Hand-over note after the visit, for engineering

The customer is a specialist maker of welding equipment who sells through dealers. They want a portable twin-torch fillet welding carriage that runs along a T-joint and welds both sides of the upright web in one pass. Their users build stiffened panels and now weld each side separately. They expect to sell 300 a year.

The job:
- Webs are 40 to 150 mm high and 6 to 20 mm thick. Neighbouring webs stand 500 mm apart.
- Travel speed is adjustable from 150 to 1400 mm/min, with 100 N of pull left for hoses and cord on dry mill plate.
- Each torch with its share of hose weighs 1.5 kg. Necks are 14 to 20 mm in diameter. A torch must come out without tools.
- Each torch works at 40 to 45° from the plate, with at least 40 mm of fine adjustment across and up.
- At the end of a seam, travel and both arcs must stop, and stay stopped until the operator restarts.

Handling:
- One person carries it by one hand. Mass is 15 kg at most with both torches, without hoses. Allow 260 N on the grip for a jerk.
- It should stand unaided on a wooden bench, since dealers show it that way.
- Whatever holds it to the plate is released with one hand, and its control survives a 150 N push against its stop.

Surroundings:
- Spatter, arc heat, grinding dust, and air up to 45 °C.
- It runs from a separate 24 V supply beside the welder and may draw 36 W while running.
- Welding current must not find a way through the carriage or its cord.

Dealers would ask about €3,500 without torches, so factory cost should stay near €1,400. They have no stake in how or where it is made. Dealers repair these themselves, with ordinary tools and standard spares.

---

## What pulls on the carriage

The wheels must give 100 N, which at a 25 mm wheel radius is 2.5 N m. The harder load is the far torch, which hangs beyond the web. I allow 1.3 kg for its slides and holder and 1.5 kg for torch and hose. At full reach this 27 N acts about 450 mm from the body's middle. The wheels' centre line is at 64.5 mm, so it tips the carriage with 27 × 0.385 = 10 N m. The body should therefore be heavy and low and the far head light, all within 15 kg.

## One body beside the web, one arm over it

A carriage astride the web would not tip. But the one-sided machine comes to about 12.5 kg, and a second wheeled body at even 3 kg would pass the limit. Two separate tractors would need two drives kept in step, which the cost does not allow. So one four-wheeled body runs beside the web, and an arm reaches over it.

The arm's underside is 193 mm above the plate, 43 mm over the tallest web. A knuckle lets it swing up 90°, and its outer sleeve telescopes 100 mm.

A rail would have to be laid for every web, while the web itself is already the line to follow. Two bronze rollers, 263 mm apart on sliding arms, lean on it. With the leading arm set slightly shorter, the carriage steers into the web. The arms slide 60 mm and put the web's face 178 to 238 mm from the body's middle. Each roller's axle ends in a round foot 6 mm above the plate, level with the body's underside. These feet are skids, which catch the carriage on a bench before it tips over its wheels.

The 500 mm between webs keeps the near slides mostly over the deck instead of outboard. Their knob ends 117 mm left of the middle, and the supply cord bends down within 175 mm.

## Holding down without spending power

An electromagnet would take its power from the 36 W and let go when the cord is pulled. Two neodymium blocks, 40 × 40 × 10 mm, on a steel pole plate need none. I estimate 260 N of pull with their faces 7.5 mm above the plate and 80 N after a lift of 8.2 mm, both to be tested. The cover below them is non-magnetic 304 sheet.

A crank of 9 mm lifts them through 60° of lever. It starts 55° below level, so its arm is only 9 × cos 55° = 5.2 mm while the pull is greatest. That leaves 260 × 5.2 mm = 1.35 N m to overcome before friction and detent.

A 150 N push at 51 mm, against the lower stop, puts 150 × 51 / 5.2 = 1470 N on the crank pin. The lug's middle is 4.5 mm from the crank, so the 5 mm pin sees about 540 MPa in bending. It is a hardened dowel. The 8 mm lever shaft beside the hanger sees 1470 × 12.6 mm, or about 370 MPa. Its free-cutting steel yields at about 400 MPa, so a stronger steel must be chosen before release. The same push lifts the shaft's hanger, so a horn on the hanger's free end bears under the deck.

## A drive that fits round the magnet

The magnet's well is 47 mm wide in a chassis 74 mm wide inside. A 42 mm gearmotor cannot lie beside it, and at 105 mm long it cannot lie across. So it stands upright in the control box and turns the far axle through a worm.

The 20 W motor gives 0.038 N m at 5000 rpm. A 49:1 planetary head and a 10:1 worm stage, at 35% overall, give 0.038 × 490 × 0.35 = 6.5 N m, or 260 N at the wheels. Speed is 5000 / 490 × π × 50 = 1600 mm/min.

A chain drives the second axle, so all four wheels grip. With 260 N of magnet and 123 N of weight, a friction of 0.5 gives 190 N. Grip, not the motor, is the limit.

The worm's thrust is 6.5 / 0.015 = 430 N. A double-row angular contact bearing in the motor adapter takes it both ways, and the lower bearing only steadies the shaft. The worm set is bought as a matched pair, since 300 a year do not pay for gear cutting.

## Placing two arcs by hand

Motorised seam tracking would add four drives. The rollers already follow the web, so only travel is powered. Each head has a cross slide and a lift slide of 45 mm stroke, with an M8 screw that moves 1.25 mm a turn and holds itself. All eight end plates are alike, and so are both lift housings. Nylon-tipped screws take the play out of the guide bars.

The far torch hangs from a 22 mm tube in a slit clamp for coarse height. Both holders swivel from 25 to 55°, each limited by a pin in an arc slot. The arcs sit 23 mm apart along the seam.

The knuckle is a half lap whose shoulders carry the level arm, so the clamp does not hold its weight by friction. Swung up, the clamp alone would have to keep the arm from falling back, so a spring-loaded 4 mm pin drops into the link there and locks it until its knob is pulled. The bolt is fixed in a steel cheek, so swinging the arm does not loosen it.

## Keeping welding current out

The metal rollers touch the work, so the chassis can be at the work's potential and the torches must be isolated from it. Each torch's aluminium vee jaws sit on a phenolic block, and the far rod runs in a phenolic liner. The 24 V circuit floats, and its cord has no earth core.

To change a torch, the thumb screw comes out and the jaw cap slides 6 mm and lifts off.

## A stop that stays stopped

The stop button and both end switches are normally closed, in series, and feed only the coil of a self-holding relay. Its second contact feeds the motor bridge and both trigger relays, so any stop ends travel and arcs until Start is pressed. The direction switch bridges the trailing end switch, so the carriage can back off. The far switch stands on a 35 mm extension, because the arm's clamp lever would otherwise reach the obstacle first.

End-switch leads run inside the chassis and rise through grommets. The panel's ribbon has a loop that lets it lift 150 mm.

## Making 300 a year

Casting tools would not pay back at this volume and price. The chassis is milled from solid 6061, and the worm's well and axle seats are bored in that one piece, so it is also the gear case. The axle seats run straight through, with snap rings as shoulders, so each pair is bored in line. Slides and arm pieces are milled from bar. The deck is 5 mm laser-cut steel, which puts weight low, and the box is bent sheet. Shafts are turned.

## Building and repairing it

Axles, wheels and magnet go into the chassis first, then the deck. The motor, adapter and worm are built as one unit and wound down into the worm wheel while the bottom is open. Board, box and panel follow, then guides, near head, arm and far head. The box is wired on the bench, and its plugs are reached through the roof window. Bearings, chain, switches and screws are standard spares.

## Check against the brief

- **Webs:** met; 193 mm under the arm, and over 100 mm of far-side adjustment for thickness.
- **500 mm between webs:** met on the near side, with at most 413 mm including the cord. Not shown on the far side: the machine takes up to 368 mm, and the far torch's hose must bend within the other 132 mm, so its least bend radius has still to be checked.
- **Speed:** 1400 mm/min met, with 1600. Steady running at 150 mm/min is to be tested.
- **Pull of 100 N:** the drive gives 260 N; the tyres' grip, about 190 N, is to be tested.
- **Torches:** necks of 14 to 22 mm and tool-free change met; the clamps' hold on 1.5 kg is to be tested.
- **Angles and adjustment:** met, with 25 to 55° and 45 mm. At 45° the guide arms may have to be drawn in.
- **Seam-end stop:** missed at an open end, where nothing presses the end switch; met where a clamped stop does, and at a wall only if the near switch trips within the 4 mm by which its plunger leads the guide roller, which is to be checked. Until the miss is cured an open end needs a clamped stop. The arcs are then still 150 to 240 mm short of it. A feeler switch at each roller, in series with that end's switch and bridged together with it, must open where the web ends. Its lever, its guard against spatter and its lead along the sliding arm have still to be worked out. The arcs would then stop 120 to 150 mm short of an open end; may the buyer's users weld that rest, and up to 240 mm at a wall, by hand?
- **Mass:** 12.5 kg budgeted, perhaps 13.3 kg as built; to be weighed.
- **Grip, 260 N:** met in the grip's core, where 260 × 52.5 mm on a 12 mm spigot is 80 MPa against a yield of about 400 MPa; the deck under its post is to be tested. The grip lies ahead of the centre of mass, so the carriage hangs tilted; this stays open until the angle is worked out and the grip moved back toward that centre.
- **Bench:** met, with the torches raised 20 mm when the arm is far out or carries a hose; otherwise a nozzle touches before the skids. With the arm level at mid reach the carriage stands on its wheels, with a margin of about 8 mm. Full reach moves the centre of mass 2.8 × 50 / 13.3 = 10.5 mm further, to 64.5 − 8 + 10.5 = 67 mm and so past the wheels' line. Another 1.5 kg of hose at 450 mm moves it to (13.3 × 67 + 1.5 × 450) / 14.8 = 106 mm. The carriage then leans onto the skids, 6 mm in 82 mm. With the centre of mass less than 200 mm high, that adds at most 200 × 6 / 82 = 15 mm. The skids stand on the rollers' axes, 19 mm from the web's face and so at least 178 − 19 = 159 mm out. Their hold at full reach with a hose and their way over tack welds are to be tested.
- **Hold-down control:** one-handed release met, though the lifted magnets still pull with about 80 N as the carriage is picked up; the 150 N push is not shown, and is to be tested once the lever shaft is of stronger steel.
- **36 W at 24 V:** expected while running. At a limit of 1.5 A the motor alone would take all 36 W, so the controller limits it to 1.3 A: 24 × 1.3 = 31 W leaves the controls 5 W. The limit's spread and the controls' draw are still to be measured.
- **Air at 45 °C:** the motor bridge should reach about 120 °C against its 150 °C limit; to be tested.
- **Spatter, heat and dust:** a brass shield, close covers and sealed axle bearings; to be tested.
- **Current isolation:** designed in; each machine is to be tested.
- **Repair:** met in part. Bearings, switches and screws are standard, but the worm set is a matched pair, stocked as one spare. The chain has a connecting link, since an endless one would come out only with both axles drawn. Whether the pressed bearings come out with ordinary tools is to be tried.
- **Cost:** not costed; parts and labour must be added up against the €1,400 before release. Hand-set axes, shared slide pieces, the bought worm set and pieces milled or laser-cut without casting tools serve it.

Two more weak spots: the motor has no brush suppression, and there is no brake. The worm's 7.8° lead does not lock for certain, so holding on a slope relies on the whole gear train. The motor needs suppression at its terminals, and the gear train's hold must be worked out, with a brake added if it falls short.

## Until it cannot overrun

The feeler switches are not yet in the model that follows. They hold up its release, as do the choice of the lever shaft's steel and the costing.

design.py (build123d, millimetres) builds the pieces and their assembly, and ends with product, the parts list, where each made piece names the folder of its shop programs. Its other words: bodies: what moves as one, the first standing still; joins: how the copies of a body hold; joints: a tree, each at 0 in the pose drawn; flexible: thin and springy; stops: copies that meet at the end of a range; loops: pins that close a linkage; couples: gears, screws, belts and cables; followers: pushed along until they touch; rolls: how it runs on the floor; cables: drawn only; order: each copy with the way it comes from, and how far; show: about six seconds of the product at work; along: threaded on before the wire is fixed; prop: only held or worked on; in_place: wound, tied or threaded where it sits; yearly: how many are made in a year; spec: the ratings, loads, sizes and flows of such a product; turn: leaves its place by turning; lead: screwed in along its way; drives: what moves each axis; tools: tool points with their payload. Part 1 of 4:

FILE: design.py
"""Twin-torch fillet welding carriage.

X runs across the seam toward the web, Y along the seam, Z up; the origin lies on the plate under the middle of the body.
"""

from functools import cache
from math import acos, atan2, cos, degrees, hypot, pi, radians, sin, tan

from build123d import *


UP, DOWN, RIGHT, LEFT, BACK, FRONT = (0, 0, 1), (0, 0, -1), (1, 0, 0), (-1, 0, 0), (0, 1, 0), (0, -1, 0)
BOTH = (-1, 1)
PITCH = {3: 0.5, 4: 0.7, 5: 0.8, 6: 1, 8: 1.25, 10: 1.5, 12: 1}  # ISO coarse; M12 is the end switches' fine thread
LEAD_IN = 0.5
POCKET_R = 5.5
SEAT_PRESS = 0.01  # bearing seats are M7

# Body
BODY_W, BODY_L, BODY_Z0, BODY_Z1, BODY_WALL = 96, 250, 7, 52, 11
DECK_W, DECK_T = 140, 5
DECK_Z = BODY_Z1 + DECK_T
SIDE_X, END_Y = BODY_W / 2, BODY_L / 2
INNER_X, INNER_Y = SIDE_X - BODY_WALL, END_Y - BODY_WALL
RIM_X, RIM_Y = SIDE_X - BODY_WALL / 2, END_Y - BODY_WALL / 2
SHELF_Z, NEAR_BAY_Y, GEAR_BLOCK_Y, FAR_BAY_Y, GALLERY_W = 35, -72, 48, 78, 11  # rooms inside the chassis
LEAD_ROOM, GEAR_ROOM, CHAIN_ROOM = (-INNER_X, -20), (-16.5, 13), (16.5, INNER_X)  # side by side along the far axle; only the middle one holds grease
BOTTOM_T = 1  # leaves 6 under the body
DECK_SCREWS = [(s * RIM_X, y) for s in BOTH for y in (-105, 0, 105)]
BOTTOM_SCREWS = [(s * x, t * y) for x, y in ((RIM_X, 35), (15, RIM_Y)) for s in BOTH for t in BOTH]
SHIELD_T, SHIELD_R, SHIELD_L, SHIELD_Y = 1, 2, 64, -23
SHIELD_PATH = [(79, 8 - DECK_Z), (79, SHIELD_T), (48, SHIELD_T)]
SHIELD_SCREWS = [(60, s * 20) for s in BOTH]
RATING_PLATE, RATING_AT = (22, 32, 0.5), (34, -36, DECK_Z)
END_SWITCH_X, END_SWITCH_Z = -27, 28
EXTENSION_D, EXTENSION_L, EXTENSION_THREAD, EXTENSION_BORE = 16, 35, 8, 6  # carries the far plunger 15 ahead of the clamp lever
EXTENSION_FLATS, EXTENSION_FLAT_L = 14, 10

# Axles, wheels and chain
WHEEL_D, WHEEL_W, WHEEL_X, HUB_D, HUB_WEB, HUB_RECESS = 50, 25, 52, 40, 11, 27
AXLE_Z = WHEEL_D / 2
CHAIN_PITCH, CHAIN_LINKS, CHAIN_ROLLER, CHAIN_INNER, CHAIN_PLATE = 4.7625, 96, 2.48, 2.38, 4.3  # size 15 chain
SPROCKET_TEETH, SPROCKET_D, SPROCKET_T, SPROCKET_HUB, SPROCKET_L, SPROCKET_PIN = 18, 30, 2.2, 22, 13, 8
SPROCKET_R = CHAIN_PITCH / 2 / sin(pi / SPROCKET_TEETH)
CHAIN_SLACK = 0.5  # lets the closed chain go on; the shoe takes it up
AXLE_Y = ((CHAIN_LINKS - SPROCKET_TEETH) * CHAIN_PITCH - CHAIN_SLACK) / 4
SHOE_Y, SHOE_D, SHOE_H, SHOE_CROWN, SHOE_DROP = 58, 18, 12, 25, 5
SHOE_STEM, SHOE_L, SHOE_SLOT = 6, 38, (1.5, 2)  # the stem has 11 more, for 1% of wear
SHOE_Z = AXLE_Z + SPROCKET_R - SHOE_DROP + CHAIN_PLATE / 2
CHAIN_X = INNER_X - GALLERY_W / 2
SPROCKET_X = CHAIN_X + SPROCKET_T / 2
AXLE_BEARING = (10, 15.1, 26, 8)  # 6000: bore, inner ring, outside, width; it bears 450 N at most, a quarter of its static rating
AXLE_D, AXLE_END, AXLE_THREAD_X, AXLE_PIN = 15, 72, 62, 3  # a 6000 asks for a shoulder of 12 on the shaft
AXLE_SNAP_RING, SNAP_GROOVE = (23.5, 27, 1), 1.1  # SB 26; it is the shoulder in a seat that is bored right through
AXLE_SHOULDER, AXLE_SEAT = SIDE_X - AXLE_BEARING[3] - 0.1, AXLE_BEARING[2] - SEAT_PRESS
WHEEL_KEY, WHEEL_KEY_L, WHEEL_KEY_X, WHEEL_KEY_FLOOR, WHEEL_KEYWAY = 3, 8, 57, 3.2, 6.4  # DIN 6885 on a 10 shaft
BEARING_PLATE_T, BEARING_PLATE_SCREW = 3, 20.5
SPACER_D, SPACER_L, SPRING_WASHER_T = 15, WHEEL_X - AXLE_SHOULDER - AXLE_BEARING[3], 2.2

# Worm stage, 10:1 behind a 49:1 head: 5000 rpm give 1600 mm/min; 6.5 N m load the flanks with 270 MPa and the worm with 430 N of thrust
MODULE, WORM_STARTS, WHEEL_TEETH, PRESSURE, BACKLASH = 1.5, 2, 20, 20, 0.15
WORM_PD, WORM_L, WORM_BORE, WORM_HUB, WORM_PIN, WORM_PIN_Z = 22, 17, 10, 16, 3, 36
WHEEL_PD, WORM_LEAD = WHEEL_TEETH * MODULE, pi * WORM_STARTS * MODULE
WORM_OD, WORM_ROOT, WORM_CENTRES = WORM_PD + 2 * MODULE, WORM_PD - 2.5 * MODULE, (WORM_PD + WHEEL_PD) / 2
WORM_GAP = WORM_LEAD / WORM_STARTS / 2 - 2.5 * MODULE * tan(radians(PRESSURE))
WORM_X, WORM_Y, WORM_Z = -6, AXLE_Y - WORM_CENTRES, AXLE_Z - WORM_L / 2
WORM_BEARING, WORM_SHAFT_Z = (8, 11.5, 19, 6), 9  # 698 in the chassis; the worm stands 1.5 clear of it, so it bears no thrust
THRUST_BEARING, THRUST_Z = (12, 14.8, 21, 7), 41  # 3801 in the adapter; it alone locates the worm, both ways
WORM_SEAT, THRUST_SEAT = WORM_BEARING[2] - SEAT_PRESS, THRUST_BEARING[2] - SEAT_PRESS
SNAP_RING = (18.5, 22, 1)  # SB 21
WORM_SHAFT_L, SOCKET_D, SOCKET_DEPTH, SET_SCREW_Z = 51, 15.5, 15.5, 53
GEAR_W, GEAR_OD, GEAR_HUB, GEAR_HUB_END, GEAR_PIN = 12, WHEEL_PD + 3 * MODULE, 22, 17, 12  # lengths from the wheel's middle
WORM_WELL, WORM_DRAIN = 27, 16  # the well takes the adapter's spigot, in line with the lower bearing's seat
ADAPTER_D, ADAPTER_T, ADAPTER_L, ADAPTER_BORE, ADAPTER_PCD = 60, 8, 18.5, 18, 52
MOTOR_PILOT, MOTOR_PCD, MOTOR_SHAFT, MOTOR_FLAT = 25, 35, 8, 3  # face of a 42 mm planetary gear head
MOTOR_Z, GEAR_HEAD_L, MOTOR_L = DECK_Z + ADAPTER_T, 39, 105

# Magnet and its lever
WELL_W, WELL_L, WELL_Y, LEDGE_Z = 47, 104, -10, 11
MAGNET, MAGNET_Z, MAGNET_Y = (40, 40, 10), 7.5, 22.5  # unlike poles face the plate: about 260 N on it when down, 80 N when lifted
POLE, POLE_SCREW_Y = (41.5, 93, 6), 10
POLE_Z = MAGNET_Z + MAGNET[2]
CARRIER_H, LUG_T, LUG_X0, LUG_X1, LUG_SLOT, LUG_SLOT_X = 15.5, 8, -13, 8, 5.2, -2
LEVER_Z, LEVER_SWING, LEVER_SHAFT_D, CRANK_R, CRANK_T, CRANK_HUB, CRANK_SEAT = 41, 60, 8, 9, 8, 12, 4.98
CRANK_DOWN = 55  # the crank starts steeply, so that its arm is short while the pull is great
CRANK_PIN_X, CRANK_PIN_Z = -CRANK_R * cos(radians(CRANK_DOWN)), LEVER_Z - CRANK_R * sin(radians(CRANK_DOWN))
MAGNET_LIFT = LEVER_Z + CRANK_R * sin(radians(LEVER_SWING - CRANK_DOWN)) - CRANK_PIN_Z
CRANK_Y = WELL_Y - LUG_T / 2 - 0.5
HANGER_L, HANGER_H, HANGER_SCREWS = 20, 12, [(-29.5, s * 5) for s in BOTH]
HORN_W, HORN_R, HORN_PLAY = 10, 4.5, 0.1  # on the hanger's free end, just under the deck
HANGER_Y = CRANK_Y - CRANK_T - 0.1 - HANGER_L / 2
COLLAR_Y = HANGER_Y - HANGER_L / 2 - 0.4
LEVER_Y, LEVER_T, LEVER_HEAD, LEVER_FLATS, LEVER_BOSS, LEVER_STUD = -138, 3, (14, 5.8), 9, 11, 8
LEVER_SHAFT_L = CRANK_Y - LEVER_Y + LEVER_T - 0.2
LEVER_PATH, LEVER_TAB = [(-LEVER_BOSS - 1, 0), (45, 0), (45, 28)], (2, 21)
EAR_PATH, EAR_W, EAR_R = [(0, 0), (7, 0), (7, 15)], 16, 4  # the tab's edge is turned up for the thumb
DETENT_R, DETENT_HOLE, DETENT_BALL = 26, 4, 5
DETENT_SET_BACK = 0.4  # of the plunger for magnet down, where the pull itself keeps the lever
DETENT_X, DETENT_UP = DETENT_R * sin(radians(LEVER_SWING / 2)), DETENT_R * cos(radians(LEVER_SWING / 2))
HOLDER, HOLDER_TAIL, HOLDER_Y, HOLDER_SCREWS = (40, 16.5, 13), (10.5, 33), -137.5, [(0, 18), (0, 27)]

# Control box and handle
BOX_L, BOX_Y, BOX_LOW, BOX_HIGH, BOX_T, BOX_R, BOX_FLANGE = 90, 68, 137, 151, 1.2, 2, 12
BOX_PATH = [(DECK_W / 2, 0), (DECK_W / 2, BOX_HIGH), (-DECK_W / 2, BOX_LOW), (-DECK_W / 2, 0)]
WALL_PATH = [(-BOX_FLANGE, 0), (BOX_T, 0), (BOX_T, BOX_HIGH)]
BOX_SCREW_X, BOX_SCREW_OUT = 58, 7.5
BOX_AT = Pos(0, BOX_Y, DECK_Z)
ROOF = Plane((0, 0, (BOX_LOW + BOX_HIGH) / 2), x_dir=(DECK_W, 0, BOX_HIGH - BOX_LOW), z_dir=(BOX_LOW - BOX_HIGH, 0, DECK_W))
PANEL, PANEL_X, WINDOWS = (90, 84, 1.5), -21, [(80, 60), (66, 74)]
PANEL_SCREWS = [(PANEL_X + s * 39, t * 36.5) for s in BOTH for t in BOTH]
SPEED_AT, TOGGLES_AT, STOP_AT, START_AT, POWER_AT = (-50, -12), [(-26, -12), (-26, 20)], (-2, -12), (-2, 20), (34, 33)
TICK_ANGLES, TICK_RADII = range(-150, 151, 30), (11.5, 14.5)
INLET_AT, TRIGGER_AT, FUSE_AT = (-16, 68), (22, 28), (22, 60)  # in the left wall
ROUND_SOCKET, PANEL_HOLE, POT_HOLE = 16.2, 12.2, 7.2  # GX16 sockets, M12 switches, M7 potentiometer
GRIP_X, GRIP_Z, GRIP_D, GRIP_L, CORE_D, SPIGOT_D, SPIGOT_L, CORE_TAPPED = 55, 236, 23, 105, 14, 12, 24.5, 13
HANDLE_POST, HANDLE_POST_Y, POST_SCREW = (16, 25), 39.5, 7  # the whole grip stands clear in front of the box
GRIP_Y = HANDLE_POST_Y - HANDLE_POST[1] / 2
SEAL_T, SEAL_RIM, SEAL_GRIP = 2, 3.5, 0.2  # closes the roof round the post
BOARD, BOARD_AT = (96, 70, 1.6), (-13, 34, 132)
BOARD_HOLES = [(s * 43.5, t * 30.5) for s in BOTH for t in BOTH]
# Each socket's mouth on the board, and its way; those on the top edge lie under the roof's window
PLUGS = {"supply": (-6.5, 35, BACK), "panel": (19, 35, BACK), "trigger": (-18, 35, BACK), "near end": (18, -35, FRONT), "far end": (28, -35, FRONT),
         "motor": (-33, -16, UP), "encoder": (-33, 4, UP)}
PIN_PITCH = 2.5  # JST XH
STAND_T, STAND_Y, STAND_W, STAND_EAR, STAND_WEB = 1.5, 26, BOARD[0] + 3, 14, 9
STAND_PATH = [(-24, 0), (0, 0), (0, BOARD_AT[2] - DECK_Z + BOARD[1] / 2 + 1.5)]
STAND_SCREWS = [(BOARD_AT[0] + s * (STAND_W - STAND_EAR) / 2, 18) for s in BOTH]  # behind the board, open from above
GROMMETS, GROMMET_HOLE = [(-31, 41), (END_SWITCH_X, 106)], 7.5

# Guide arms and rollers
GUIDE_X, GUIDE_Z, GUIDE_BLOCK, GUIDE_FLOOR, GUIDE_COVER_T = 45, 25.5, (42, 38, 9.4), 4, 6
GUIDE_LONG, GUIDE_SHORT = ([(t * 16, s * 15) for s in BOTH] for t in BOTH)
GUIDE_CLAMP_X, GUIDE_PIN, GUIDE_PIN_D, GUIDE_PLAY = 2, (7, 5), 4, 0.2
GUIDE_H, GUIDE_T, GUIDE_R, GUIDE_RANGE = 22, 5, 6.5, (-42, 18)
GUIDE_TAIL_X, GUIDE_TIP_X, GUIDE_FLANGE = 24, 172, 36
GUIDE_PATH = [(GUIDE_TAIL_X - GUIDE_TIP_X, 0), (0, 0), (0, GUIDE_FLANGE)]
GUIDE_YS = (-END_Y - GUIDE_FLOOR, END_Y + GUIDE_FLOOR + GUIDE_T)
ROLLER_D, ROLLER_H, ROLLER_X, ROLLER_Z, ROLLER_OFFSET, ROLLER_BORE = 38, 10, 201, 13.8, 23, 12
FORK_T, FORK_W, FORK_Z, FORK_SCREW, FORK_SCREW_Z = 3, 30, 28, 6, 18.5
FORK_PATH = [(38, 0), (0, 0), (0, -18)]
GUARD = (31, 36, 1.5)
ROLLER_JOURNAL, ROLLER_STUD = FORK_Z - FORK_T - ROLLER_Z + 1, 13
SKID_H = ROLLER_Z - 1 - BODY_Z0 + BOTTOM_T  # the axle's head ends level with the body's underside and catches the carriage on a bench
WEB, WEB_Y, WELD_RUN = (10, 440, 80), 29, 90

SLIDE_W, SLIDE_T, SLIDE_BACK, SLIDE_WALL, SLIDE_AXIS, STROKE = 56, 28, 7, 6, 17.5, 45
CROSS_L, LIFT_L, END_T, BAR_D, BAR_Y, BAR_SEAT = 88, 78, 8, 6, 14, 6  # the bars lie captive in stepped seats
BAR_ROOM = 0.25  # at each end of a bar, so that the end plates seat on the housing
SCREW_D, JOURNAL_D, BUSH_D, BUSH_FLANGE, KNOB_GAP, KNOB_SEAT, KNOB_PIN = 8, 6, 8, 1, 3, 12, 5
END_SCREWS = [(s * (SLIDE_W - SLIDE_WALL) / 2, z) for s in BOTH for z in (4.5, 23.5)]
SADDLE_SHIFT, SADDLE_RISE, SADDLE_SPAN, SADDLE_W, NUT_L = 20, 24, 23, 43, 18
CROSS_BLOCK, LIFT_BLOCK = (length - 2 * BUSH_FLANGE - STROKE for length in (CROSS_L, LIFT_L))
GIB_D, GIB_L, GIB_INSET = 4, 4, 5  # two nylon-tipped screws take the play out of each block
LIFT_MOUNT, LIFT_MOUNT_DROP = 16, 8
NEAR_CROSS, NEAR_LIFT_X, NEAR_LIFT_Z = Vector(-39, -120, 106.5), -4, 123
FAR_CROSS, FAR_LIFT_X, FAR_LIFT_Z = Vector(396, 72, 204.5), 381, 215
HEAD_DEPTH = 2 * SLIDE_AXIS + SADDLE_SPAN
NEAR_LIFT, FAR_LIFT = Vector(NEAR_LIFT_X, NEAR_CROSS.Y + HEAD_DEPTH, NEAR_LIFT_Z), Vector(FAR_LIFT_X, FAR_CROSS.Y + HEAD_DEPTH, FAR_LIFT_Z)
SLIDE_POST_T = 16
SLIDE_POST_AT = Vector(NEAR_CROSS.X + CROSS_L / 2 + END_T + SLIDE_POST_T / 2, NEAR_CROSS.Y + SLIDE_T / 2, DECK_Z)

# Overhead arm
ARM_Y, ARM_Z, ARM_H, KNUCKLE_X, KNUCKLE_BORE, ARM_SWING = 147, 205, 24, 155, 8.1, 90
CHEEK_L, CHEEK_T, CHEEK_SCREW = 38, 5, -29
LATCH_R, LATCH_ANGLE, LATCH_PIN = 13, 50, 4  # the pin rides on the link's face and drops in when the arm stands upright
POST_W, POST_X, POST_Z, POST_BOLTS = 25, 85.5, 46, (70, 90)
POST_TOP_SCREWS = [(s * 6.5, t * 6.5) for s in BOTH for t in BOTH]
FOOT_T, FOOT_X, FOOT_SCREWS = 35, POST_X - POST_W / 2, [(x, 45) for x in (-28, -10, 8)]  # behind the box
FOOT_OUTLINE = [(-36, 38.5), (22, 38.5), (22, POST_Z + 6), (FOOT_X, POST_Z + 6), (FOOT_X, 100), (48, 100), (-36, 54)]
HEAD_W, LINK_L, LINK_GROOVE, REACH = 30, 176, 14, (-55, 45)
SLEEVE_W, SLEEVE_WEB, SLEEVE_DROP, SLEEVE_X, SLEEVE_PAD_X, SLEEVE_OPEN_X = 34, 5, 11, 235, 325, 345
REACH_SCREW_X, NUT_PLATE = 246, (20, 13.6, 6)
HOOK_AT, HOOK_D, HOOK_SEAT, HOOK_STEM, HOOK_BENDS, HOOK_TIP = (16, -7.5), 2.5, 20, 32, ((45, 70), (7, 100)), 6

# Far rod and torch holders
ROD_X, ROD_Y, ROD_D, ROD_WALL, ROD_Z, ROD_L, ROD_FLAT, ROD_FLAT_L, ROD_SCREWS = 402, 48, 22, 2, 112, 308, 10, 56, (10, 38)
ROD_CORE_D = ROD_D - 2 * ROD_WALL - 0.25  # fills the tube where the bracket's screws clamp it
ROD_BLOCK_H, ROD_MOUNT, ROD_CLAMP_X, ROD_NOSE, SLIT = 24, 31, -18, 17, 1.5
LINER_D, LINER_FLANGE, LEAD_ANGLE = 26, (30, 2), 10
BRACKET_T, LUG_R, STOP_R, STOP_PIN, STOP_SEAT, WORK_ANGLES = 5, 20, 12, 5, 4.96, (25, 55)
NEAR_PIVOT, NEAR_ANGLE, NEAR_OFFSET, NEAR_INSULATOR_T, NEAR_BAR = Vector(86, NEAR_LIFT.Y, 160), 41, 32, 15, (-116, 20, 34)
FAR_PIVOT, FAR_ANGLE, FAR_TILT, FAR_INSULATOR_T, FAR_BAR = Vector(354, ROD_Y - ROD_FLAT, 106), 42, 18, 25, (58, 20)
STOP_PINS, INSERT, INSERT_HOLE = [(0, STOP_R), (-STOP_R, 0)], (8, 12, 14), 11
JAW, VEE, JAW_SCREW_X, JAW_SCREW_Y = (36, 38, 12), 8.5, 11, 14  # the vees take necks of 14 to 22
CAP_SLIDE, CAP_NOTCH = 6, 9.2  # with the thumb screw out, the cap slides along the neck and lifts off over the other screw's head
NECK_D, NECK_BEND, TORCH_REACH, TORCH_L, PIVOT_WASHER_T = 14, 25, 192, 303, 2
JAW_GAP = 2 * (NECK_D / 2 / sin(pi / 4) - VEE)
NOZZLE_L, FERRULE_L, NECK_OUT, NECK_TAIL, STEM_END = 68, 12, 32, 24, 51
GAS_BORE = 5

# What stands on the deck
POST_FEET = [(x, y + s * POST_SCREW) for x, y in ((SLIDE_POST_AT.X, SLIDE_POST_AT.Y), (GRIP_X, HANDLE_POST_Y)) for s in BOTH]
ADAPTER_FEET = [(WORM_X + x * ADAPTER_PCD / 2, WORM_Y + y * ADAPTER_PCD / 2) for x, y, _ in (RIGHT, BACK, LEFT, FRONT)]
BOX_FEET = [(s * BOX_SCREW_X, BOX_Y + t * (BOX_L / 2 + BOX_SCREW_OUT)) for s in BOTH for t in BOTH]
STAND_FEET = [(x, STAND_Y + y) for x, y in STAND_SCREWS]
SHIELD_FEET = [(x, SHIELD_Y + y) for x, y in SHIELD_SCREWS]
HOLDER_FEET = [(x, HOLDER_Y + y) for x, y in HOLDER_SCREWS]


# Places and features that many pieces share


def at(point, way=UP, x=None):
    """The place at point whose Z looks along way."""
    return Plane(point, x_dir=x, z_dir=way).location


def polar(r, angle):
    return r * cos(radians(angle)), r * sin(radians(angle))


def circle_of(pcd, count, start=45):
    return [polar(pcd / 2, start + k * 360 / count) for k in range(count)]


def slant(angle):
    """The direction that rises by angle from +X toward +Z."""
    return Vector(cos(radians(angle)), 0, sin(radians(angle)))


def turned(profile):
    """A round body from its (diameter, z) profile."""
    with BuildPart() as piece:
        with BuildSketch(Plane.XZ):
            with BuildLine():
                Polyline([(d / 2, z) for d, z in profile], close=True)
            make_face()
        revolve(axis=Axis.Z)
    return piece.part


def solid_round(profile):
    return turned([(0, profile[0][1]), *profile, (0, profile[-1][1])])


def collet(d, z0, z1, edge=LEAD_IN):
    """The profile of one diameter with both edges broken; a negative edge suits a bore."""
    return [(d - 2 * edge, z0), (d, z0 + abs(edge)), (d, z1 - abs(edge)), (d - 2 * edge, z1)]


def seat(d, mouth, floor):
    """The profile of a bore that has a lead-in and ends on a shoulder."""
    return [(d + 2 * LEAD_IN, mouth), (d, mouth + LEAD_IN), (d, floor)]


def bored_round(profile, bore):
    return turned([*profile, *collet(bore, profile[0][1], profile[-1][1], -0.3)[::-1]])


def ring(bore, d, z1, z0=0):
    return turned([(bore, z0), (d, z0), (d, z1), (bore, z1)])


def span(x0, x1, y0, y1, radius=0, mode=Mode.ADD):
    """A rectangle of the sketch, from corner to corner."""
    with Locations(((x0 + x1) / 2, (y0 + y1) / 2)):
        if radius:
            RectangleRounded(abs(x1 - x0), abs(y1 - y0), radius, mode=mode)
        else:
            Rectangle(abs(x1 - x0), abs(y1 - y0), mode=mode)


def block(x0, x1, y0, y1, z0, z1, mode=Mode.ADD):
    with Locations(((x0 + x1) / 2, (y0 + y1) / 2, (z0 + z1) / 2)):
        Box(abs(x1 - x0), abs(y1 - y0), abs(z1 - z0), mode=mode)


def corners(sketch, *points):
    return [sketch.vertices().sort_by_distance((*p, 0))[0] for p in points]


def holes(way, points, profile):
    """Sinks a (diameter, depth) profile at each point of a face that looks along way."""
    tip = [(0, -profile[-1][1])] if profile[-1][0] else []
    cutter = turned([(0, 0), *[(d, -depth) for d, depth in profile], *tip])
    with Locations(*[at(p, way) for p in points]):
        add(cutter, mode=Mode.SUBTRACT)


def drilled(way, points, d, depth):
    holes(way, points, [(d, 0), (d, depth)])


def reamed(way, points, d, depth, blind=False):
    if blind:
        holes(way, points, [(d + 0.6, 0), (d, 0.3), (d, depth), (d - 0.2, depth), (d - 0.2, depth + 1), (0, depth + 1 + 0.3 * (d - 0.2))])
    else:
        holes(way, points, collet(d, 0, depth, -0.3 if d < 10 else -LEAD_IN))


def tap_drill(d):
    return round(d - PITCH[d] + 0.01, 1)


def tapped(way, points, d, depth, through=False):
    core, floor = tap_drill(d), depth + 2 * PITCH[d]
    holes(way, points, [(d, 0), (d, depth)] + ([] if through else [(core, depth), (core, floor), (0, floor + 0.3 * core)]))


CLEARANCE = {3: 3.4, 4: 4.5, 5: 5.5, 6: 6.6, 8: 8.5}
COUNTERBORE = {3: 6, 4: 7.5, 5: 9, 6: 10.5}


def cleared(way, points, d, depth):
    drilled(way, points, CLEARANCE[d], depth)


def counterbored(way, points, d, depth, sunk):
    holes(way, points, [(COUNTERBORE[d], 0), (COUNTERBORE[d], sunk), (CLEARANCE[d], sunk), (CLEARANCE[d], depth)])


def countersunk(way, points, d, depth):
    """For ISO 10642 heads."""
    holes(way, points, [(2.24 * d, 0), (CLEARANCE[d], (2.24 * d - CLEARANCE[d]) / 2), (CLEARANCE[d], depth)])


def folded(path, thickness, radius):
    """The section, in XZ, of a sheet whose outer face follows path and which folds to the left."""
    points = [Vector(p) for p in path]
    normals = [Vector(UP).cross(b - a).normalized() for a, b in zip(points, points[1:])]
    inner = [p + (m + n) * (thickness / (1 + m.dot(n))) for p, m, n in zip(points, normals[:1] + normals, normals + normals[-1:])]
    with BuildSketch(Plane.XZ) as section:
        with BuildLine():
            FilletPolyline(*points, radius=radius + thickness)
            FilletPolyline(*inner, radius=radius)
            Line(points[0], inner[0])
            Line(points[-1], inner[-1])
        make_face()
    return section.sketch


# Body


def chassis_rooms():
    with BuildPart() as piece:
        with BuildSketch(Plane.XY.offset(BODY_Z0)):
            RectangleRounded(BODY_W, BODY_L, 2)
            with BuildSketch(mode=Mode.SUBTRACT) as bays:  # both sprockets, and the chain between them
                span(-INNER_X, INNER_X, -INNER_Y, NEAR_BAY_Y)
                span(*CHAIN_ROOM, FAR_BAY_Y, INNER_Y)
                span(INNER_X - GALLERY_W, INNER_X, -INNER_Y, INNER_Y)
                fillet(bays.vertices() - corners(bays, (INNER_X - GALLERY_W, FAR_BAY_Y)), POCKET_R)
            for room in (LEAD_ROOM, GEAR_ROOM):
                span(*room, FAR_BAY_Y, INNER_Y, POCKET_R, Mode.SUBTRACT)
            with Locations((CHAIN_X, SHOE_Y)):  # room for the chain shoe
                Circle(SHOE_D / 2 + 0.5, mode=Mode.SUBTRACT)
            with Locations((0, WELL_Y)):  # the magnets look through here
                RectangleRounded(WELL_W - 5, WELL_L - 10, POCKET_R, mode=Mode.SUBTRACT)
        extrude(amount=BODY_Z1 - BODY_Z0)
        with BuildSketch(Plane.XY.offset(LEDGE_Z)), Locations((0, WELL_Y)):
            RectangleRounded(WELL_W, WELL_L, POCKET_R)
        extrude(amount=BODY_Z1, mode=Mode.SUBTRACT)
        with BuildSketch(Plane.XY.offset(SHELF_Z)):
            span(-INNER_X, INNER_X, -INNER_Y, GEAR_BLOCK_Y, POCKET_R)
        extrude(amount=BODY_Z1, mode=Mode.SUBTRACT)
    return piece.part


def make_chassis():
    """It is the gear case too: the axle's seats and the worm's are bored in the one piece."""
    floor = BODY_Z1 - WORM_SHAFT_Z
    mouth = floor - WORM_BEARING[3]
    with BuildPart() as piece:
        add(chassis_rooms())
        holes(UP, [(WORM_X, WORM_Y, BODY_Z1)], [*seat(WORM_WELL, 0, mouth), *seat(WORM_SEAT, mouth, floor), (WORM_DRAIN, floor), (WORM_DRAIN, BODY_Z1)])
        reamed(RIGHT, [(SIDE_X, t * AXLE_Y, AXLE_Z) for t in BOTH], AXLE_SEAT, BODY_W)
        for s in BOTH:
            drilled((s, 0, 0), [(s * AXLE_SHOULDER, t * AXLE_Y, AXLE_Z) for t in BOTH], AXLE_SNAP_RING[1], SNAP_GROOVE)
            tapped((s, 0, 0), [(s * SIDE_X, t * AXLE_Y + u * BEARING_PLATE_SCREW, AXLE_Z) for t in BOTH for u in BOTH], 3, 6.5)
            tapped((0, s, 0), [(GUIDE_X + x, s * END_Y, GUIDE_Z + z) for x, z in GUIDE_LONG], 4, BODY_WALL, through=True)
            tapped((0, s, 0), [(END_SWITCH_X, s * END_Y, END_SWITCH_Z)], 12, BODY_WALL + 3, through=True)
        reamed(FRONT, [(0, -END_Y, LEVER_Z)], LEVER_SHAFT_D, BODY_WALL + 1)
        tapped(BACK, [(x, END_Y, z) for x, z in FOOT_SCREWS], 6, BODY_WALL + 2, through=True)
        tapped(UP, [(*p, BODY_Z1) for p in DECK_SCREWS], 5, 9)
        tapped(UP, [(x, HANGER_Y + y, SHELF_Z) for x, y in HANGER_SCREWS], 4, 10)
        tapped(DOWN, [(*p, BODY_Z0) for p in BOTTOM_SCREWS], 3, 6.5)
    return piece.part


def make_deck():
    with BuildPart() as piece:
        with BuildSketch():
            RectangleRounded(DECK_W, BODY_L, 3)
            with Locations((WORM_X, WORM_Y)):
                Circle(WORM_WELL / 2 + 0.5, mode=Mode.SUBTRACT)
            with Locations(GROMMETS):
                Circle(GROMMET_HOLE / 2, mode=Mode.SUBTRACT)
        extrude(amount=DECK_T)
        countersunk(UP, [(*p, DECK_T) for p in DECK_SCREWS], 5, DECK_T)
        countersunk(DOWN, [(*p, 0) for p in POST_FEET], 5, DECK_T)
        tapped(UP, [(*p, DECK_T) for p in (*ADAPTER_FEET, *BOX_FEET, *STAND_FEET, *SHIELD_FEET, *HOLDER_FEET)], 4, DECK_T, through=True)
        tapped(UP, [(CHAIN_X, SHOE_Y, DECK_T)], SHOE_STEM, DECK_T, through=True)
    return piece.part


def make_bottom_cover():
    with BuildPart() as piece:
        with BuildSketch():
            RectangleRounded(BODY_W, BODY_L, 2)
        extrude(amount=BOTTOM_T)
        cleared(DOWN, [(*p, 0) for p in BOTTOM_SCREWS], 3, BOTTOM_T)
    return piece.part


def make_heat_shield():
    with BuildPart() as piece:
        extrude(folded(SHIELD_PATH, SHIELD_T, SHIELD_R), SHIELD_L / 2, both=True)
        cleared(UP, [(*p, SHIELD_T) for p in SHIELD_SCREWS], 4, SHIELD_T)
    return piece.part


def make_rating_plate():
    with BuildPart() as piece:
        with BuildSketch():
            RectangleRounded(*RATING_PLATE[:2], 2)
        extrude(amount=RATING_PLATE[2])
    return piece.part


EXTENSION_PROFILE = [(10.8, -EXTENSION_THREAD), (12, 0.6 - EXTENSION_THREAD), (12, -2), (10.4, -2), (10.4, 0), *collet(EXTENSION_D, 0, EXTENSION_L)]


def make_switch_extension():
    """M12x1 at both ends; the leads pass through it."""
    with BuildPart() as piece:
        add(solid_round(EXTENSION_PROFILE))
        tapped(UP, [(0, 0, EXTENSION_L)], 12, EXTENSION_THREAD)
        drilled(UP, [(0, 0, EXTENSION_L)], EXTENSION_BORE, EXTENSION_L + EXTENSION_THREAD)
        for s in BOTH:
            block(s * EXTENSION_FLATS / 2, s * EXTENSION_D, -EXTENSION_D, EXTENSION_D, (EXTENSION_L - EXTENSION_FLAT_L) / 2, (EXTENSION_L + EXTENSION_FLAT_L) / 2, Mode.SUBTRACT)
    return piece.part


# Running gear

AXLE_PROFILE = [(AXLE_D - 0.02, AXLE_SHOULDER - 0.3), (AXLE_D - 0.62, AXLE_SHOULDER), (10, AXLE_SHOULDER), (10, AXLE_THREAD_X), (7.7, AXLE_THREAD_X),
                (7.7, AXLE_THREAD_X + 3), (10, AXLE_THREAD_X + 3), (10, AXLE_END - 1), (8, AXLE_END)]
HUB_BORE = [(10.6, 0), (10, 0.3), (10, HUB_WEB), (HUB_RECESS, HUB_WEB), (HUB_RECESS, WHEEL_W - 1), (HUB_RECESS + 2, WHEEL_W)]
SPROCKET_PROFILE = [(SPROCKET_D, 0), (SPROCKET_D, SPROCKET_T), (SPROCKET_HUB, SPROCKET_T), *collet(SPROCKET_HUB, 0, SPROCKET_L)[2:]]


def make_axle():
    with BuildPart() as piece:
        add(solid_round([(d, -z) for d, z in AXLE_PROFILE[::-1]] + AXLE_PROFILE))
        with BuildSketch(Plane.YZ.offset(WHEEL_KEY_FLOOR)), Locations([(0, s * WHEEL_KEY_X) for s in BOTH]):
            SlotOverall(WHEEL_KEY_L, WHEEL_KEY, rotation=90)
        extrude(amount=WHEEL_KEY, mode=Mode.SUBTRACT)
        drilled(RIGHT, [(AXLE_D / 2, 0, z) for z in (SPROCKET_X - SPROCKET_PIN, WORM_X + GEAR_PIN)], AXLE_PIN, AXLE_D)
    return piece.part


def make_bearing_plate():
    with BuildPart() as piece:
        with BuildSketch():
            RectangleRounded(2 * BEARING_PLATE_SCREW + 14, 35, 14)
            Circle(AXLE_BEARING[2] / 2 - 1.5, mode=Mode.SUBTRACT)  # bears on the outer ring only
        extrude(amount=BEARING_PLATE_T)
        countersunk(UP, [(s * BEARING_PLATE_SCREW, 0, BEARING_PLATE_T) for s in BOTH], 3, BEARING_PLATE_T)
    return piece.part


def make_wheel_spacer():
    return bored_round(collet(SPACER_D, 0, SPACER_L, 0.3), 10.2)


def make_wheel_hub():
    with BuildPart() as piece:
        add(turned([(HUB_D, 0), (HUB_D, WHEEL_W), *HUB_BORE[::-1]]))
        block(0, WHEEL_KEYWAY, -WHEEL_KEY / 2, WHEEL_KEY / 2, 0, HUB_WEB, Mode.SUBTRACT)
    return piece.part


def make_tyre():
    with BuildPart() as piece:
        with BuildSketch(Plane.XZ) as section:
            span(HUB_D / 2, WHEEL_D / 2, 0, WHEEL_W)
            fillet(section.vertices().group_by(Axis.X)[-1], 1)
        revolve(axis=Axis.Z)
    return piece.part


def make_sprocket():
    bed, flank = CHAIN_ROLLER / 2 + 0.06, 2.5
    with BuildPart() as piece:
        add(bored_round(SPROCKET_PROFILE, AXLE_D))
        with BuildSketch(mode=Mode.PRIVATE) as gap:
            with BuildLine():
                root = CenterArc((0, 0), bed, 115, 130)
                Polyline(root @ 0, root @ 0 - flank * (root % 0), root @ 1 + flank * (root % 1), root @ 1)
            make_face()
        with BuildSketch(), PolarLocations(SPROCKET_R, SPROCKET_TEETH):
            add(gap.sketch)
        extrude(amount=SPROCKET_T, mode=Mode.SUBTRACT)
        drilled(RIGHT, [(SPROCKET_HUB / 2, 0, SPROCKET_PIN)], AXLE_PIN, SPROCKET_HUB)
    return piece.part


def chain_line(out):
    """The chain's pitch line round both sprockets and under the shoe, or a line that lies out beyond it."""
    wrap, dip = SPROCKET_R + out, SHOE_CROWN + CHAIN_PLATE / 2 - out
    shoe = Vector(SHOE_Y, SHOE_Z + SHOE_CROWN - AXLE_Z)
    with BuildLine(mode=Mode.PRIVATE) as line:
        runs = []
        for s in BOTH:
            axle = Vector(s * AXLE_Y, 0)
            way = (shoe - axle).normalized().rotate(Axis.Z, -s * degrees(acos((wrap + dip) / (shoe - axle).length)))
            runs.append(Line(axle + wrap * way, shoe - dip * way))
            ThreePointArc(runs[-1] @ 0, axle + (s * wrap, 0), axle - (0, wrap))
        RadiusArc(runs[0] @ 1, runs[1] @ 1, -dip)
        Line((-AXLE_Y, -wrap), (AXLE_Y, -wrap))
    return line.wire()


def make_chain():
    line = chain_line(0)
    with BuildPart() as piece:
        with BuildSketch(Plane.XY.offset(CHAIN_INNER / 2), Plane.XY.offset(-CHAIN_INNER / 2 - 1.2)):
            add(Face(chain_line(CHAIN_PLATE / 2), [chain_line(-CHAIN_PLATE / 2)]))
        extrude(amount=1.2, dir=UP)
        with Locations([p for k in range(CHAIN_LINKS) if abs((p := line @ (k / CHAIN_LINKS)).X) < AXLE_Y - 2 * CHAIN_PITCH]):
            Cylinder(CHAIN_ROLLER / 2, CHAIN_INNER)
    return piece.part


SHOE_RIM = SHOE_CROWN - (SHOE_CROWN**2 - SHOE_D**2 / 4) ** 0.5
SHOE_PROFILE = [(SHOE_D, SHOE_H), (4.6, SHOE_H), (4.6, SHOE_H + 2), (SHOE_STEM, SHOE_H + 2), *collet(SHOE_STEM, 0, SHOE_L, 0.7)[2:]]


def make_chain_shoe():
    """Its stem screws into the deck; its crown presses on the side plates of the upper run."""
    with BuildPart() as piece:
        with BuildSketch(Plane.XZ):
            with BuildLine():
                crown = RadiusArc((0, 0), (SHOE_D / 2, SHOE_RIM), -SHOE_CROWN)
                Polyline(crown @ 1, *((d / 2, z) for d, z in SHOE_PROFILE), (0, SHOE_L), crown @ 0)
            make_face()
        revolve(axis=Axis.Z)
        block(-SHOE_STEM, SHOE_STEM, -SHOE_SLOT[0] / 2, SHOE_SLOT[0] / 2, SHOE_L - SHOE_SLOT[1], SHOE_L, Mode.SUBTRACT)
    return piece.part


# Worm stage

WORM_PROFILE = [(WORM_HUB, 0), (WORM_OD, 1), (WORM_OD, WORM_L - 1), (WORM_HUB, WORM_L), *collet(WORM_HUB, 0, THRUST_Z - WORM_Z, 0.8)[2:]]
WORM_SHAFT_STEPS = (0, WORM_Z - WORM_SHAFT_Z, THRUST_Z - WORM_SHAFT_Z + 0.3, THRUST_Z - WORM_SHAFT_Z + THRUST_BEARING[3], WORM_SHAFT_L)
WORM_SHAFT_SIZES = (WORM_BEARING[0], WORM_BORE - 0.02, THRUST_BEARING[0], SOCKET_D)
WORM_SHAFT_PROFILE = [p for d, z0, z1 in zip(WORM_SHAFT_SIZES, WORM_SHAFT_STEPS, WORM_SHAFT_STEPS[1:]) for p in (*collet(d, z0, z1)[:2], (d, z1))]
ADAPTER_PROFILE = [*collet(WORM_WELL - 0.03, -ADAPTER_L, 0)[:2], (WORM_WELL - 0.03, 0), *collet(ADAPTER_D, 0, ADAPTER_T)]
ADAPTER_SEAT = [*seat(THRUST_SEAT, -ADAPTER_L, THRUST_Z + THRUST_BEARING[3] - DECK_Z), (ADAPTER_BORE, THRUST_Z + THRUST_BEARING[3] - DECK_Z)]
ADAPTER_GROOVE = (THRUST_Z - DECK_Z - SNAP_GROOVE, THRUST_Z - DECK_Z)
ADAPTER_PILOT = [(MOTOR_PILOT + 1, ADAPTER_T), (MOTOR_PILOT, ADAPTER_T - LEAD_IN), (MOTOR_PILOT, ADAPTER_T - 2.5), (ADAPTER_BORE, ADAPTER_T - 2.5)]


def hobbed(side, y, z):
    """The point of the wheel's flank that the worm's thread touches at y, in the plane z beside the middle."""
    pitch_r, slope, rise = WHEEL_PD / 2, tan(radians(PRESSURE)), WORM_LEAD / 2 / pi
    reach = WORM_CENTRES - y
    r = hypot(reach, z)
    thread_x = side * (pi * MODULE / 4 + BACKLASH / 2 - (r - WORM_PD / 2) * slope) - rise * atan2(z, reach)
    contact_x = (pitch_r - y) / (side * slope * reach / r - rise * z / r**2)  # where the flank's normal meets the pitch point
    return Vector(contact_x, y).rotate(Axis.Z, degrees((contact_x - thread_x) / pitch_r))


def wheel_gap():
    """The gap between two teeth that looks along Y."""
    with BuildPart() as gap:
        for z in (k * (GEAR_W + 1) / 4 for k in range(-2, 3)):
            low, high = WORM_CENTRES - (WORM_OD**2 / 4 - z**2) ** 0.5, WHEEL_PD / 2 + 1.3 * MODULE
            with BuildSketch(Plane.XY.offset(z)):
                with BuildLine():
                    left, right = (Spline([hobbed(s, low + (high - low) * k / 5, z) for k in range(6)]) for s in BOTH)
                    Polyline(left @ 0, *((flank @ 0).normalized() * (low - MODULE / 4) for flank in (left, right)), right @ 0)
                    Line(left @ 1, right @ 1)
                make_face()
        loft()
    return gap.part


def make_worm_wheel():
    """Throated: its rim wraps the worm. The origin is the middle of the teeth."""
    with BuildPart() as piece:
        with BuildSketch(Plane.XZ):
            span(AXLE_D / 2, GEAR_OD / 2, -GEAR_W / 2, GEAR_W / 2)
            span(AXLE_D / 2, GEAR_HUB / 2, 0, GEAR_HUB_END)
            with Locations((WORM_CENTRES, 0)):
                Circle(WORM_PD / 2 - MODULE, mode=Mode.SUBTRACT)
        revolve(axis=Axis.Z)
        with PolarLocations(0, WHEEL_TEETH, 180 / WHEEL_TEETH):
            add(wheel_gap(), mode=Mode.SUBTRACT)
        holes(DOWN, [(0, 0, -GEAR_W / 2)], collet(AXLE_D, 0, GEAR_W / 2 + GEAR_HUB_END, -LEAD_IN))
        drilled(RIGHT, [(GEAR_HUB / 2, 0, GEAR_PIN)], AXLE_PIN, GEAR_HUB)
    return piece.part


def make_worm():
    """Two starts, right-handed; halfway along its thread a gap looks along X."""
    depth, start = 2.5 * MODULE, WORM_L / 2 - 2 * WORM_LEAD
    mouth = WORM_GAP / 2 + depth * tan(radians(PRESSURE))
    with BuildPart() as turn:
        with BuildSketch(Plane.XZ), Locations((WORM_ROOT / 2, 0)):
            Polygon((0, -WORM_GAP / 2), (depth, -mouth), (depth, mouth), (0, WORM_GAP / 2), align=None)
        sweep(path=Edge.make_helix(WORM_LEAD, WORM_LEAD, WORM_PD / 2), is_frenet=True)
    with BuildPart() as piece:
        add(bored_round(WORM_PROFILE, WORM_BORE), rotation=(0, 0, 45))
        for s in range(WORM_STARTS):
            for k in range(4):
                with Locations(Pos(Z=start + k * WORM_LEAD) * Rot(Z=s * 360 / WORM_STARTS)):
                    add(turn.part, mode=Mode.SUBTRACT)
        drilled(RIGHT, [(WORM_HUB / 2, 0, WORM_PIN_Z - WORM_Z)], WORM_PIN, WORM_HUB)
    return piece.part


def make_worm_shaft():
    with BuildPart() as piece:
        add(solid_round([*WORM_SHAFT_PROFILE[:-1], *collet(SOCKET_D, 0, WORM_SHAFT_L)[2:]]))
        reamed(UP, [(0, 0, WORM_SHAFT_L)], MOTOR_SHAFT, SOCKET_DEPTH, blind=True)
        tapped(RIGHT, [(SOCKET_D / 2, 0, SET_SCREW_Z - WORM_SHAFT_Z)], 4, SOCKET_D / 2, through=True)
        drilled(RIGHT, [(WORM_BORE / 2, 0, WORM_PIN_Z - WORM_SHAFT_Z)], WORM_PIN, WORM_BORE)
    return piece.part


def make_motor_adapter():
    with BuildPart() as piece:
        add(turned([*ADAPTER_PROFILE, *ADAPTER_PILOT, *ADAPTER_SEAT[::-1]]))
        add(solid_round([(SNAP_RING[1], z) for z in ADAPTER_GROOVE]), mode=Mode.SUBTRACT)
        counterbored(DOWN, [(*p, 0) for p in circle_of(MOTOR_PCD, 4)], 4, ADAPTER_T, 4.5)
        cleared(DOWN, [(*p, 0) for p in circle_of(ADAPTER_PCD, 4, 0)], 4, ADAPTER_T)
        drilled(RIGHT, [(WORM_WELL / 2, 0, SET_SCREW_Z - DECK_Z)], 5, WORM_WELL / 2)  # way in for the set screw
    return piece.part


# Magnet

LEVER_JOURNAL = LEVER_SHAFT_L - LEVER_HEAD[1]
LEVER_SHAFT_PROFILE = [(6.96, 0), (7.96, LEAD_IN), (7.96, LEVER_JOURNAL), (LEVER_HEAD[0], LEVER_JOURNAL), (LEVER_HEAD[0], LEVER_SHAFT_L), (4.6, LEVER_SHAFT_L),
                       (4.6, LEVER_SHAFT_L + 1.5), (6, LEVER_SHAFT_L + 1.5), *collet(6, 0, LEVER_SHAFT_L + LEVER_STUD, 0.7)[2:]]
LEVER_SHAFT_PINS = (CRANK_T / 2, CRANK_Y - COLLAR_Y + CRANK_T / 2)


def make_magnet_bracket():
    slot_z = CRANK_PIN_Z - LEDGE_Z
    with BuildPart() as piece:
        with BuildSketch():
            RectangleRounded(WELL_W - 0.4, WELL_L - 0.4, POCKET_R)
        extrude(amount=CARRIER_H)
        with BuildSketch():
            RectangleRounded(POLE[0] + 0.5, POLE[1] + 0.5, 4.5)
        extrude(amount=POLE_Z + POLE[2] - LEDGE_Z, mode=Mode.SUBTRACT)
        block(LUG_X0, LUG_X1, -LUG_T / 2, LUG_T / 2, CARRIER_H, BODY_Z1 - MAGNET_LIFT - LEDGE_Z)  # its top stops under the deck
        block(LUG_X0, LUG_SLOT_X, -LUG_T / 2, LUG_T / 2, slot_z - LUG_SLOT / 2, slot_z + LUG_SLOT / 2, Mode.SUBTRACT)
        countersunk(UP, [(0, s * POLE_SCREW_Y, CARRIER_H) for s in BOTH], 4, CARRIER_H)
    return piece.part


def make_pole_plate():
    with BuildPart() as piece:
        with BuildSketch():
            RectangleRounded(*POLE[:2], 4.5)
        extrude(amount=POLE[2])
        tapped(UP, [(0, s * POLE_SCREW_Y, POLE[2]) for s in BOTH], 4, POLE[2], through=True)
    return piece.part


def make_shaft_hanger():
    """Screwed down at one end; the horn at the other bears on the deck when the lever is driven against its lower stop."""
    end = INNER_X - GALLERY_W
    with BuildPart() as piece:
        with BuildSketch(Plane.XZ) as outline:
            span(1 - INNER_X, end, 0, HANGER_H)
            span(end - HORN_W, end, 0, BODY_Z1 - SHELF_Z - HORN_PLAY)
            fillet(corners(outline, (end - HORN_W, HANGER_H)), HORN_R)
        extrude(amount=HANGER_L / 2, both=True)
        reamed(FRONT, [(0, -HANGER_L / 2, LEVER_Z - SHELF_Z)], LEVER_SHAFT_D, HANGER_L)
        counterbored(UP, [(*p, HANGER_H) for p in HANGER_SCREWS], 4, HANGER_H, 4.5)
    return piece.part


def make_crank():
    with BuildPart() as piece:
        with BuildSketch():
            SlotCenterPoint((CRANK_R / 2, 0), (CRANK_R, 0), CRANK_HUB)
        extrude(amount=CRANK_T)
        reamed(UP, [(0, 0, CRANK_T)], LEVER_SHAFT_D, CRANK_T)
        reamed(UP, [(CRANK_R, 0, CRANK_T)], CRANK_SEAT, CRANK_T)
        drilled(BACK, [(0, CRANK_HUB / 2, CRANK_T / 2)], 2.5, CRANK_HUB)
    return piece.part


def make_shaft_collar():
    with BuildPart() as piece:
        add(bored_round(collet(CRANK_HUB, 0, CRANK_T, 0.3), LEVER_SHAFT_D))
        drilled(BACK, [(0, CRANK_HUB / 2, CRANK_T / 2)], 2.5, CRANK_HUB)
    return piece.part


def make_lever_shaft():
    with BuildPart() as piece:
        add(solid_round(LEVER_SHAFT_PROFILE))
        for s in BOTH:
            block(-LEVER_BOSS, LEVER_BOSS, s * LEVER_FLATS / 2, s * LEVER_BOSS, CRANK_Y - LEVER_Y, LEVER_SHAFT_L, Mode.SUBTRACT)
        drilled(BACK, [(0, LEVER_SHAFT_D / 2, z) for z in LEVER_SHAFT_PINS], 2.5, LEVER_SHAFT_D)
    return piece.part


def lever_seat(stock=0):
    """The broached double-D hole that takes the shaft's flats, less stock on each side."""
    with BuildSketch() as hole:
        Circle(LEVER_HEAD[0] / 2 + 0.15 - stock)
        Rectangle(2 * LEVER_BOSS, LEVER_FLATS + 0.2 - 2 * stock, rotation=90 + CRANK_DOWN, mode=Mode.INTERSECT)
    return hole.sketch


def make_magnet_lever():
    """X points up and Y away from the web while the magnet is down."""
    top, knee = LEVER_PATH[1][0], 33
    with BuildPart() as piece:
        extrude(folded(LEVER_PATH, LEVER_T, LEVER_T), 2 * LEVER_TAB[1], both=True)
        with BuildSketch():
            Polygon(polar(LEVER_BOSS, -60), (knee, LEVER_TAB[0]), (top, LEVER_TAB[0]), (top, LEVER_TAB[1]), (knee, LEVER_TAB[1]), polar(LEVER_BOSS, 120), align=None)
            Circle(LEVER_BOSS)
            add(lever_seat(), mode=Mode.SUBTRACT)
            with Locations((DETENT_UP, DETENT_X)):
                Circle(DETENT_HOLE / 2, mode=Mode.SUBTRACT)
        extrude(amount=LEVER_PATH[2][1], mode=Mode.INTERSECT)
        extrude(at((top - LEVER_T, LEVER_TAB[1], LEVER_PATH[2][1] - EAR_W / 2), RIGHT, BACK) * folded(EAR_PATH, LEVER_T, LEVER_T), EAR_W / 2, both=True)
        fillet(piece.edges().filter_by(Axis.Y).group_by(Axis.X)[-1], EAR_R)
    return piece.part

def make_plunger_holder():
    with BuildPart() as piece:
        with BuildSketch() as outline:
            span(-HOLDER[0] / 2, HOLDER[0] / 2, 0, HOLDER[1], 2)
            span(-HOLDER_TAIL[0] / 2, HOLDER_TAIL[0] / 2, 0, HOLDER_TAIL[1], 2)
            fillet(corners(outline, *[(s * HOLDER_TAIL[0] / 2, HOLDER[1]) for s in BOTH]), 3.3)
        extrude(amount=HOLDER[2])
        tapped(FRONT, [(s * DETENT_X, 0, LEVER_Z + DETENT_UP - DECK_Z) for s in BOTH], 8, HOLDER[1], through=True)
        counterbored(UP, [(*p, HOLDER[2]) for p in HOLDER_SCREWS], 4, HOLDER[2], 5.5)
    return piece.part


# Control box and handle

CORE_PROFILE = [*collet(SPIGOT_D - 0.03, -SPIGOT_L, 0)[:2], (SPIGOT_D - 0.03, 0), (CORE_D, 0), *collet(CORE_D, 0, GRIP_L)[2:]]
GRIP_PROFILE = collet(GRIP_D, 0, GRIP_L, 1.5)
POST_ON_ROOF = (GRIP_X / ROOF.x_dir.X, HANDLE_POST_Y - BOX_Y)


def make_box_shell():
    with BuildPart() as piece:
        extrude(folded(BOX_PATH, BOX_T, BOX_R), BOX_L / 2, both=True)
        with BuildSketch(ROOF):
            with Locations((PANEL_X, 0)):
                for window in WINDOWS:
                    RectangleRounded(*window, 3)
            with Locations(PANEL_SCREWS):
                Circle(2.1)  # M3 clinch nuts
            with Locations(POWER_AT):
                Circle(3.1)
            with Locations(POST_ON_ROOF):
                RectangleRounded(HANDLE_POST[0] + 1.5, HANDLE_POST[1] + 1.5, 1)
        extrude(amount=-2 * BOX_T, mode=Mode.SUBTRACT)
        drilled(LEFT, [(-DECK_W / 2, *p) for p in (INLET_AT, TRIGGER_AT)], ROUND_SOCKET, BOX_T)
        drilled(LEFT, [(-DECK_W / 2, *FUSE_AT)], PANEL_HOLE, BOX_T)
    return piece.part


def box_wall(high_side):
    """A wall that fits into the shell, with its foot folded outward."""
    half, under = DECK_W / 2 - BOX_T - 0.1, BOX_T + 0.1
    low, high = [ROOF.origin.Z - under + s * half * (BOX_HIGH - BOX_LOW) / DECK_W for s in BOTH][::high_side]
    with BuildPart() as piece:
        extrude(folded(WALL_PATH, BOX_T, BOX_R), half, both=True)
        with BuildSketch(Plane.YZ) as outline:
            Polygon((-half, 0), (half, 0), (half, high), (-half, low), align=None)
            fillet(outline.vertices().sort_by(Axis.Y)[2:], BOX_R)
        extrude(amount=BOX_FLANGE, both=True, mode=Mode.INTERSECT)
        cleared(DOWN, [(-BOX_SCREW_OUT, s * BOX_SCREW_X, 0) for s in BOTH], 4, BOX_T)
    return piece.part


def make_box_front():
    return box_wall(-1)


def make_box_back():
    return box_wall(1)


def make_panel():
    with BuildPart() as piece:
        with BuildSketch(), Locations((PANEL_X, 0)):
            RectangleRounded(*PANEL[:2], 3)
        extrude(amount=PANEL[2])
        cleared(DOWN, [(*p, 0) for p in PANEL_SCREWS], 3, PANEL[2])
        drilled(DOWN, [(*p, 0) for p in (*TOGGLES_AT, STOP_AT, START_AT)], PANEL_HOLE, PANEL[2])
        drilled(DOWN, [(*SPEED_AT, 0)], POT_HOLE, PANEL[2])
        with BuildSketch(Plane.XY.offset(PANEL[2])), Locations(SPEED_AT):  # the speed scale
            for angle in TICK_ANGLES:
                with Locations(polar(sum(TICK_RADII) / 2, angle)):
                    Rectangle(TICK_RADII[1] - TICK_RADII[0], 0.3, rotation=angle)
        extrude(amount=-0.3, mode=Mode.SUBTRACT)
    return piece.part


def make_board_stand():
    """Y is the product's X; the foot points to -X, with an ear on each side of the motor."""
    middle, foot = BOARD_AT[2] - DECK_Z, STAND_PATH[0][0]
    with BuildPart() as piece:
        extrude(Pos(Y=BOARD_AT[0]) * folded(STAND_PATH, STAND_T, STAND_T), STAND_W / 2, both=True)
        with BuildSketch(), Locations((0, BOARD_AT[0])):
            span(2 * foot, -STAND_WEB, STAND_EAR - STAND_W / 2, STAND_W / 2 - STAND_EAR, 3)
        extrude(amount=STAND_T, mode=Mode.SUBTRACT)
        drilled(RIGHT, [(0, BOARD_AT[0] + x, middle + z) for x, z in BOARD_HOLES], 4.2, STAND_T)  # M3 standoffs
        cleared(DOWN, [(-y, x, 0) for x, y in STAND_SCREWS], 4, STAND_T)
    return piece.part


def make_board():
    with BuildPart() as piece:
        with BuildSketch():
            Rectangle(*BOARD[:2])
            with Locations(BOARD_HOLES):
                Circle(1.6, mode=Mode.SUBTRACT)
        extrude(amount=BOARD[2])
    return piece.part


def make_handle_post():
    (width, depth), height = HANDLE_POST, GRIP_Z - DECK_Z
    with BuildPart() as piece:
        with BuildSketch(Plane.XZ) as outline:
            span(-width / 2, width / 2, 0, height + 10)
            fillet(outline.vertices().group_by(Axis.Y)[-1], 6)
        extrude(amount=depth / 2, both=True)
        reamed(FRONT, [(0, -depth / 2, height)], SPIGOT_D, depth)
        cleared(RIGHT, [(width / 2, 0, height)], 4, width / 2)
        tapped(DOWN, [(0, s * POST_SCREW, 0) for s in BOTH], 5, 13)
    return piece.part


def make_post_seal():
    with BuildPart() as piece:
        with BuildSketch():
            RectangleRounded(*(size + 2 * SEAL_RIM for size in HANDLE_POST), 2)
            RectangleRounded(*(size - 2 * SEAL_GRIP for size in HANDLE_POST), 0.5, mode=Mode.SUBTRACT)
        extrude(amount=SEAL_T)
    return piece.part


def make_grip_core():
    with BuildPart() as piece:
        add(solid_round(CORE_PROFILE))
        tapped(UP, [(0, 0, GRIP_L)], 8, CORE_TAPPED)
        tapped(RIGHT, [(SPIGOT_D / 2, 0, -HANDLE_POST[1] / 2)], 4, SPIGOT_D, through=True)
    return piece.part


def make_grip():
    return turned([*GRIP_PROFILE, (CORE_D + 0.2, GRIP_L), (CORE_D + 0.2, 0)])


# Guide arms

ROLLER_AXLE_PROFILE = [(9, -SKID_H), (15, 3 - SKID_H), (15, 0), (9.96, 0), (9.96, ROLLER_JOURNAL), (6.2, ROLLER_JOURNAL), (6.2, ROLLER_JOURNAL + 2),
                       (8, ROLLER_JOURNAL + 2), *collet(8, 0, ROLLER_JOURNAL + ROLLER_STUD, 0.9)[2:]]


def make_guide_block():
    length, height, depth = GUIDE_BLOCK
    with BuildPart() as piece:
        with BuildSketch():
            RectangleRounded(length, height, 1)
        extrude(amount=depth)
        block(-length, length, -(GUIDE_H + GUIDE_PLAY) / 2, (GUIDE_H + GUIDE_PLAY) / 2, GUIDE_FLOOR, depth, Mode.SUBTRACT)
        cleared(UP, [(*p, depth) for p in GUIDE_LONG], 4, depth)
        tapped(UP, [(*p, depth) for p in GUIDE_SHORT], 4, depth, through=True)
        drilled(UP, [(GUIDE_PIN[0], s * GUIDE_PIN[1], GUIDE_FLOOR) for s in BOTH], GUIDE_PIN_D, GUIDE_FLOOR)  # the lower one takes the stop pin
    return piece.part
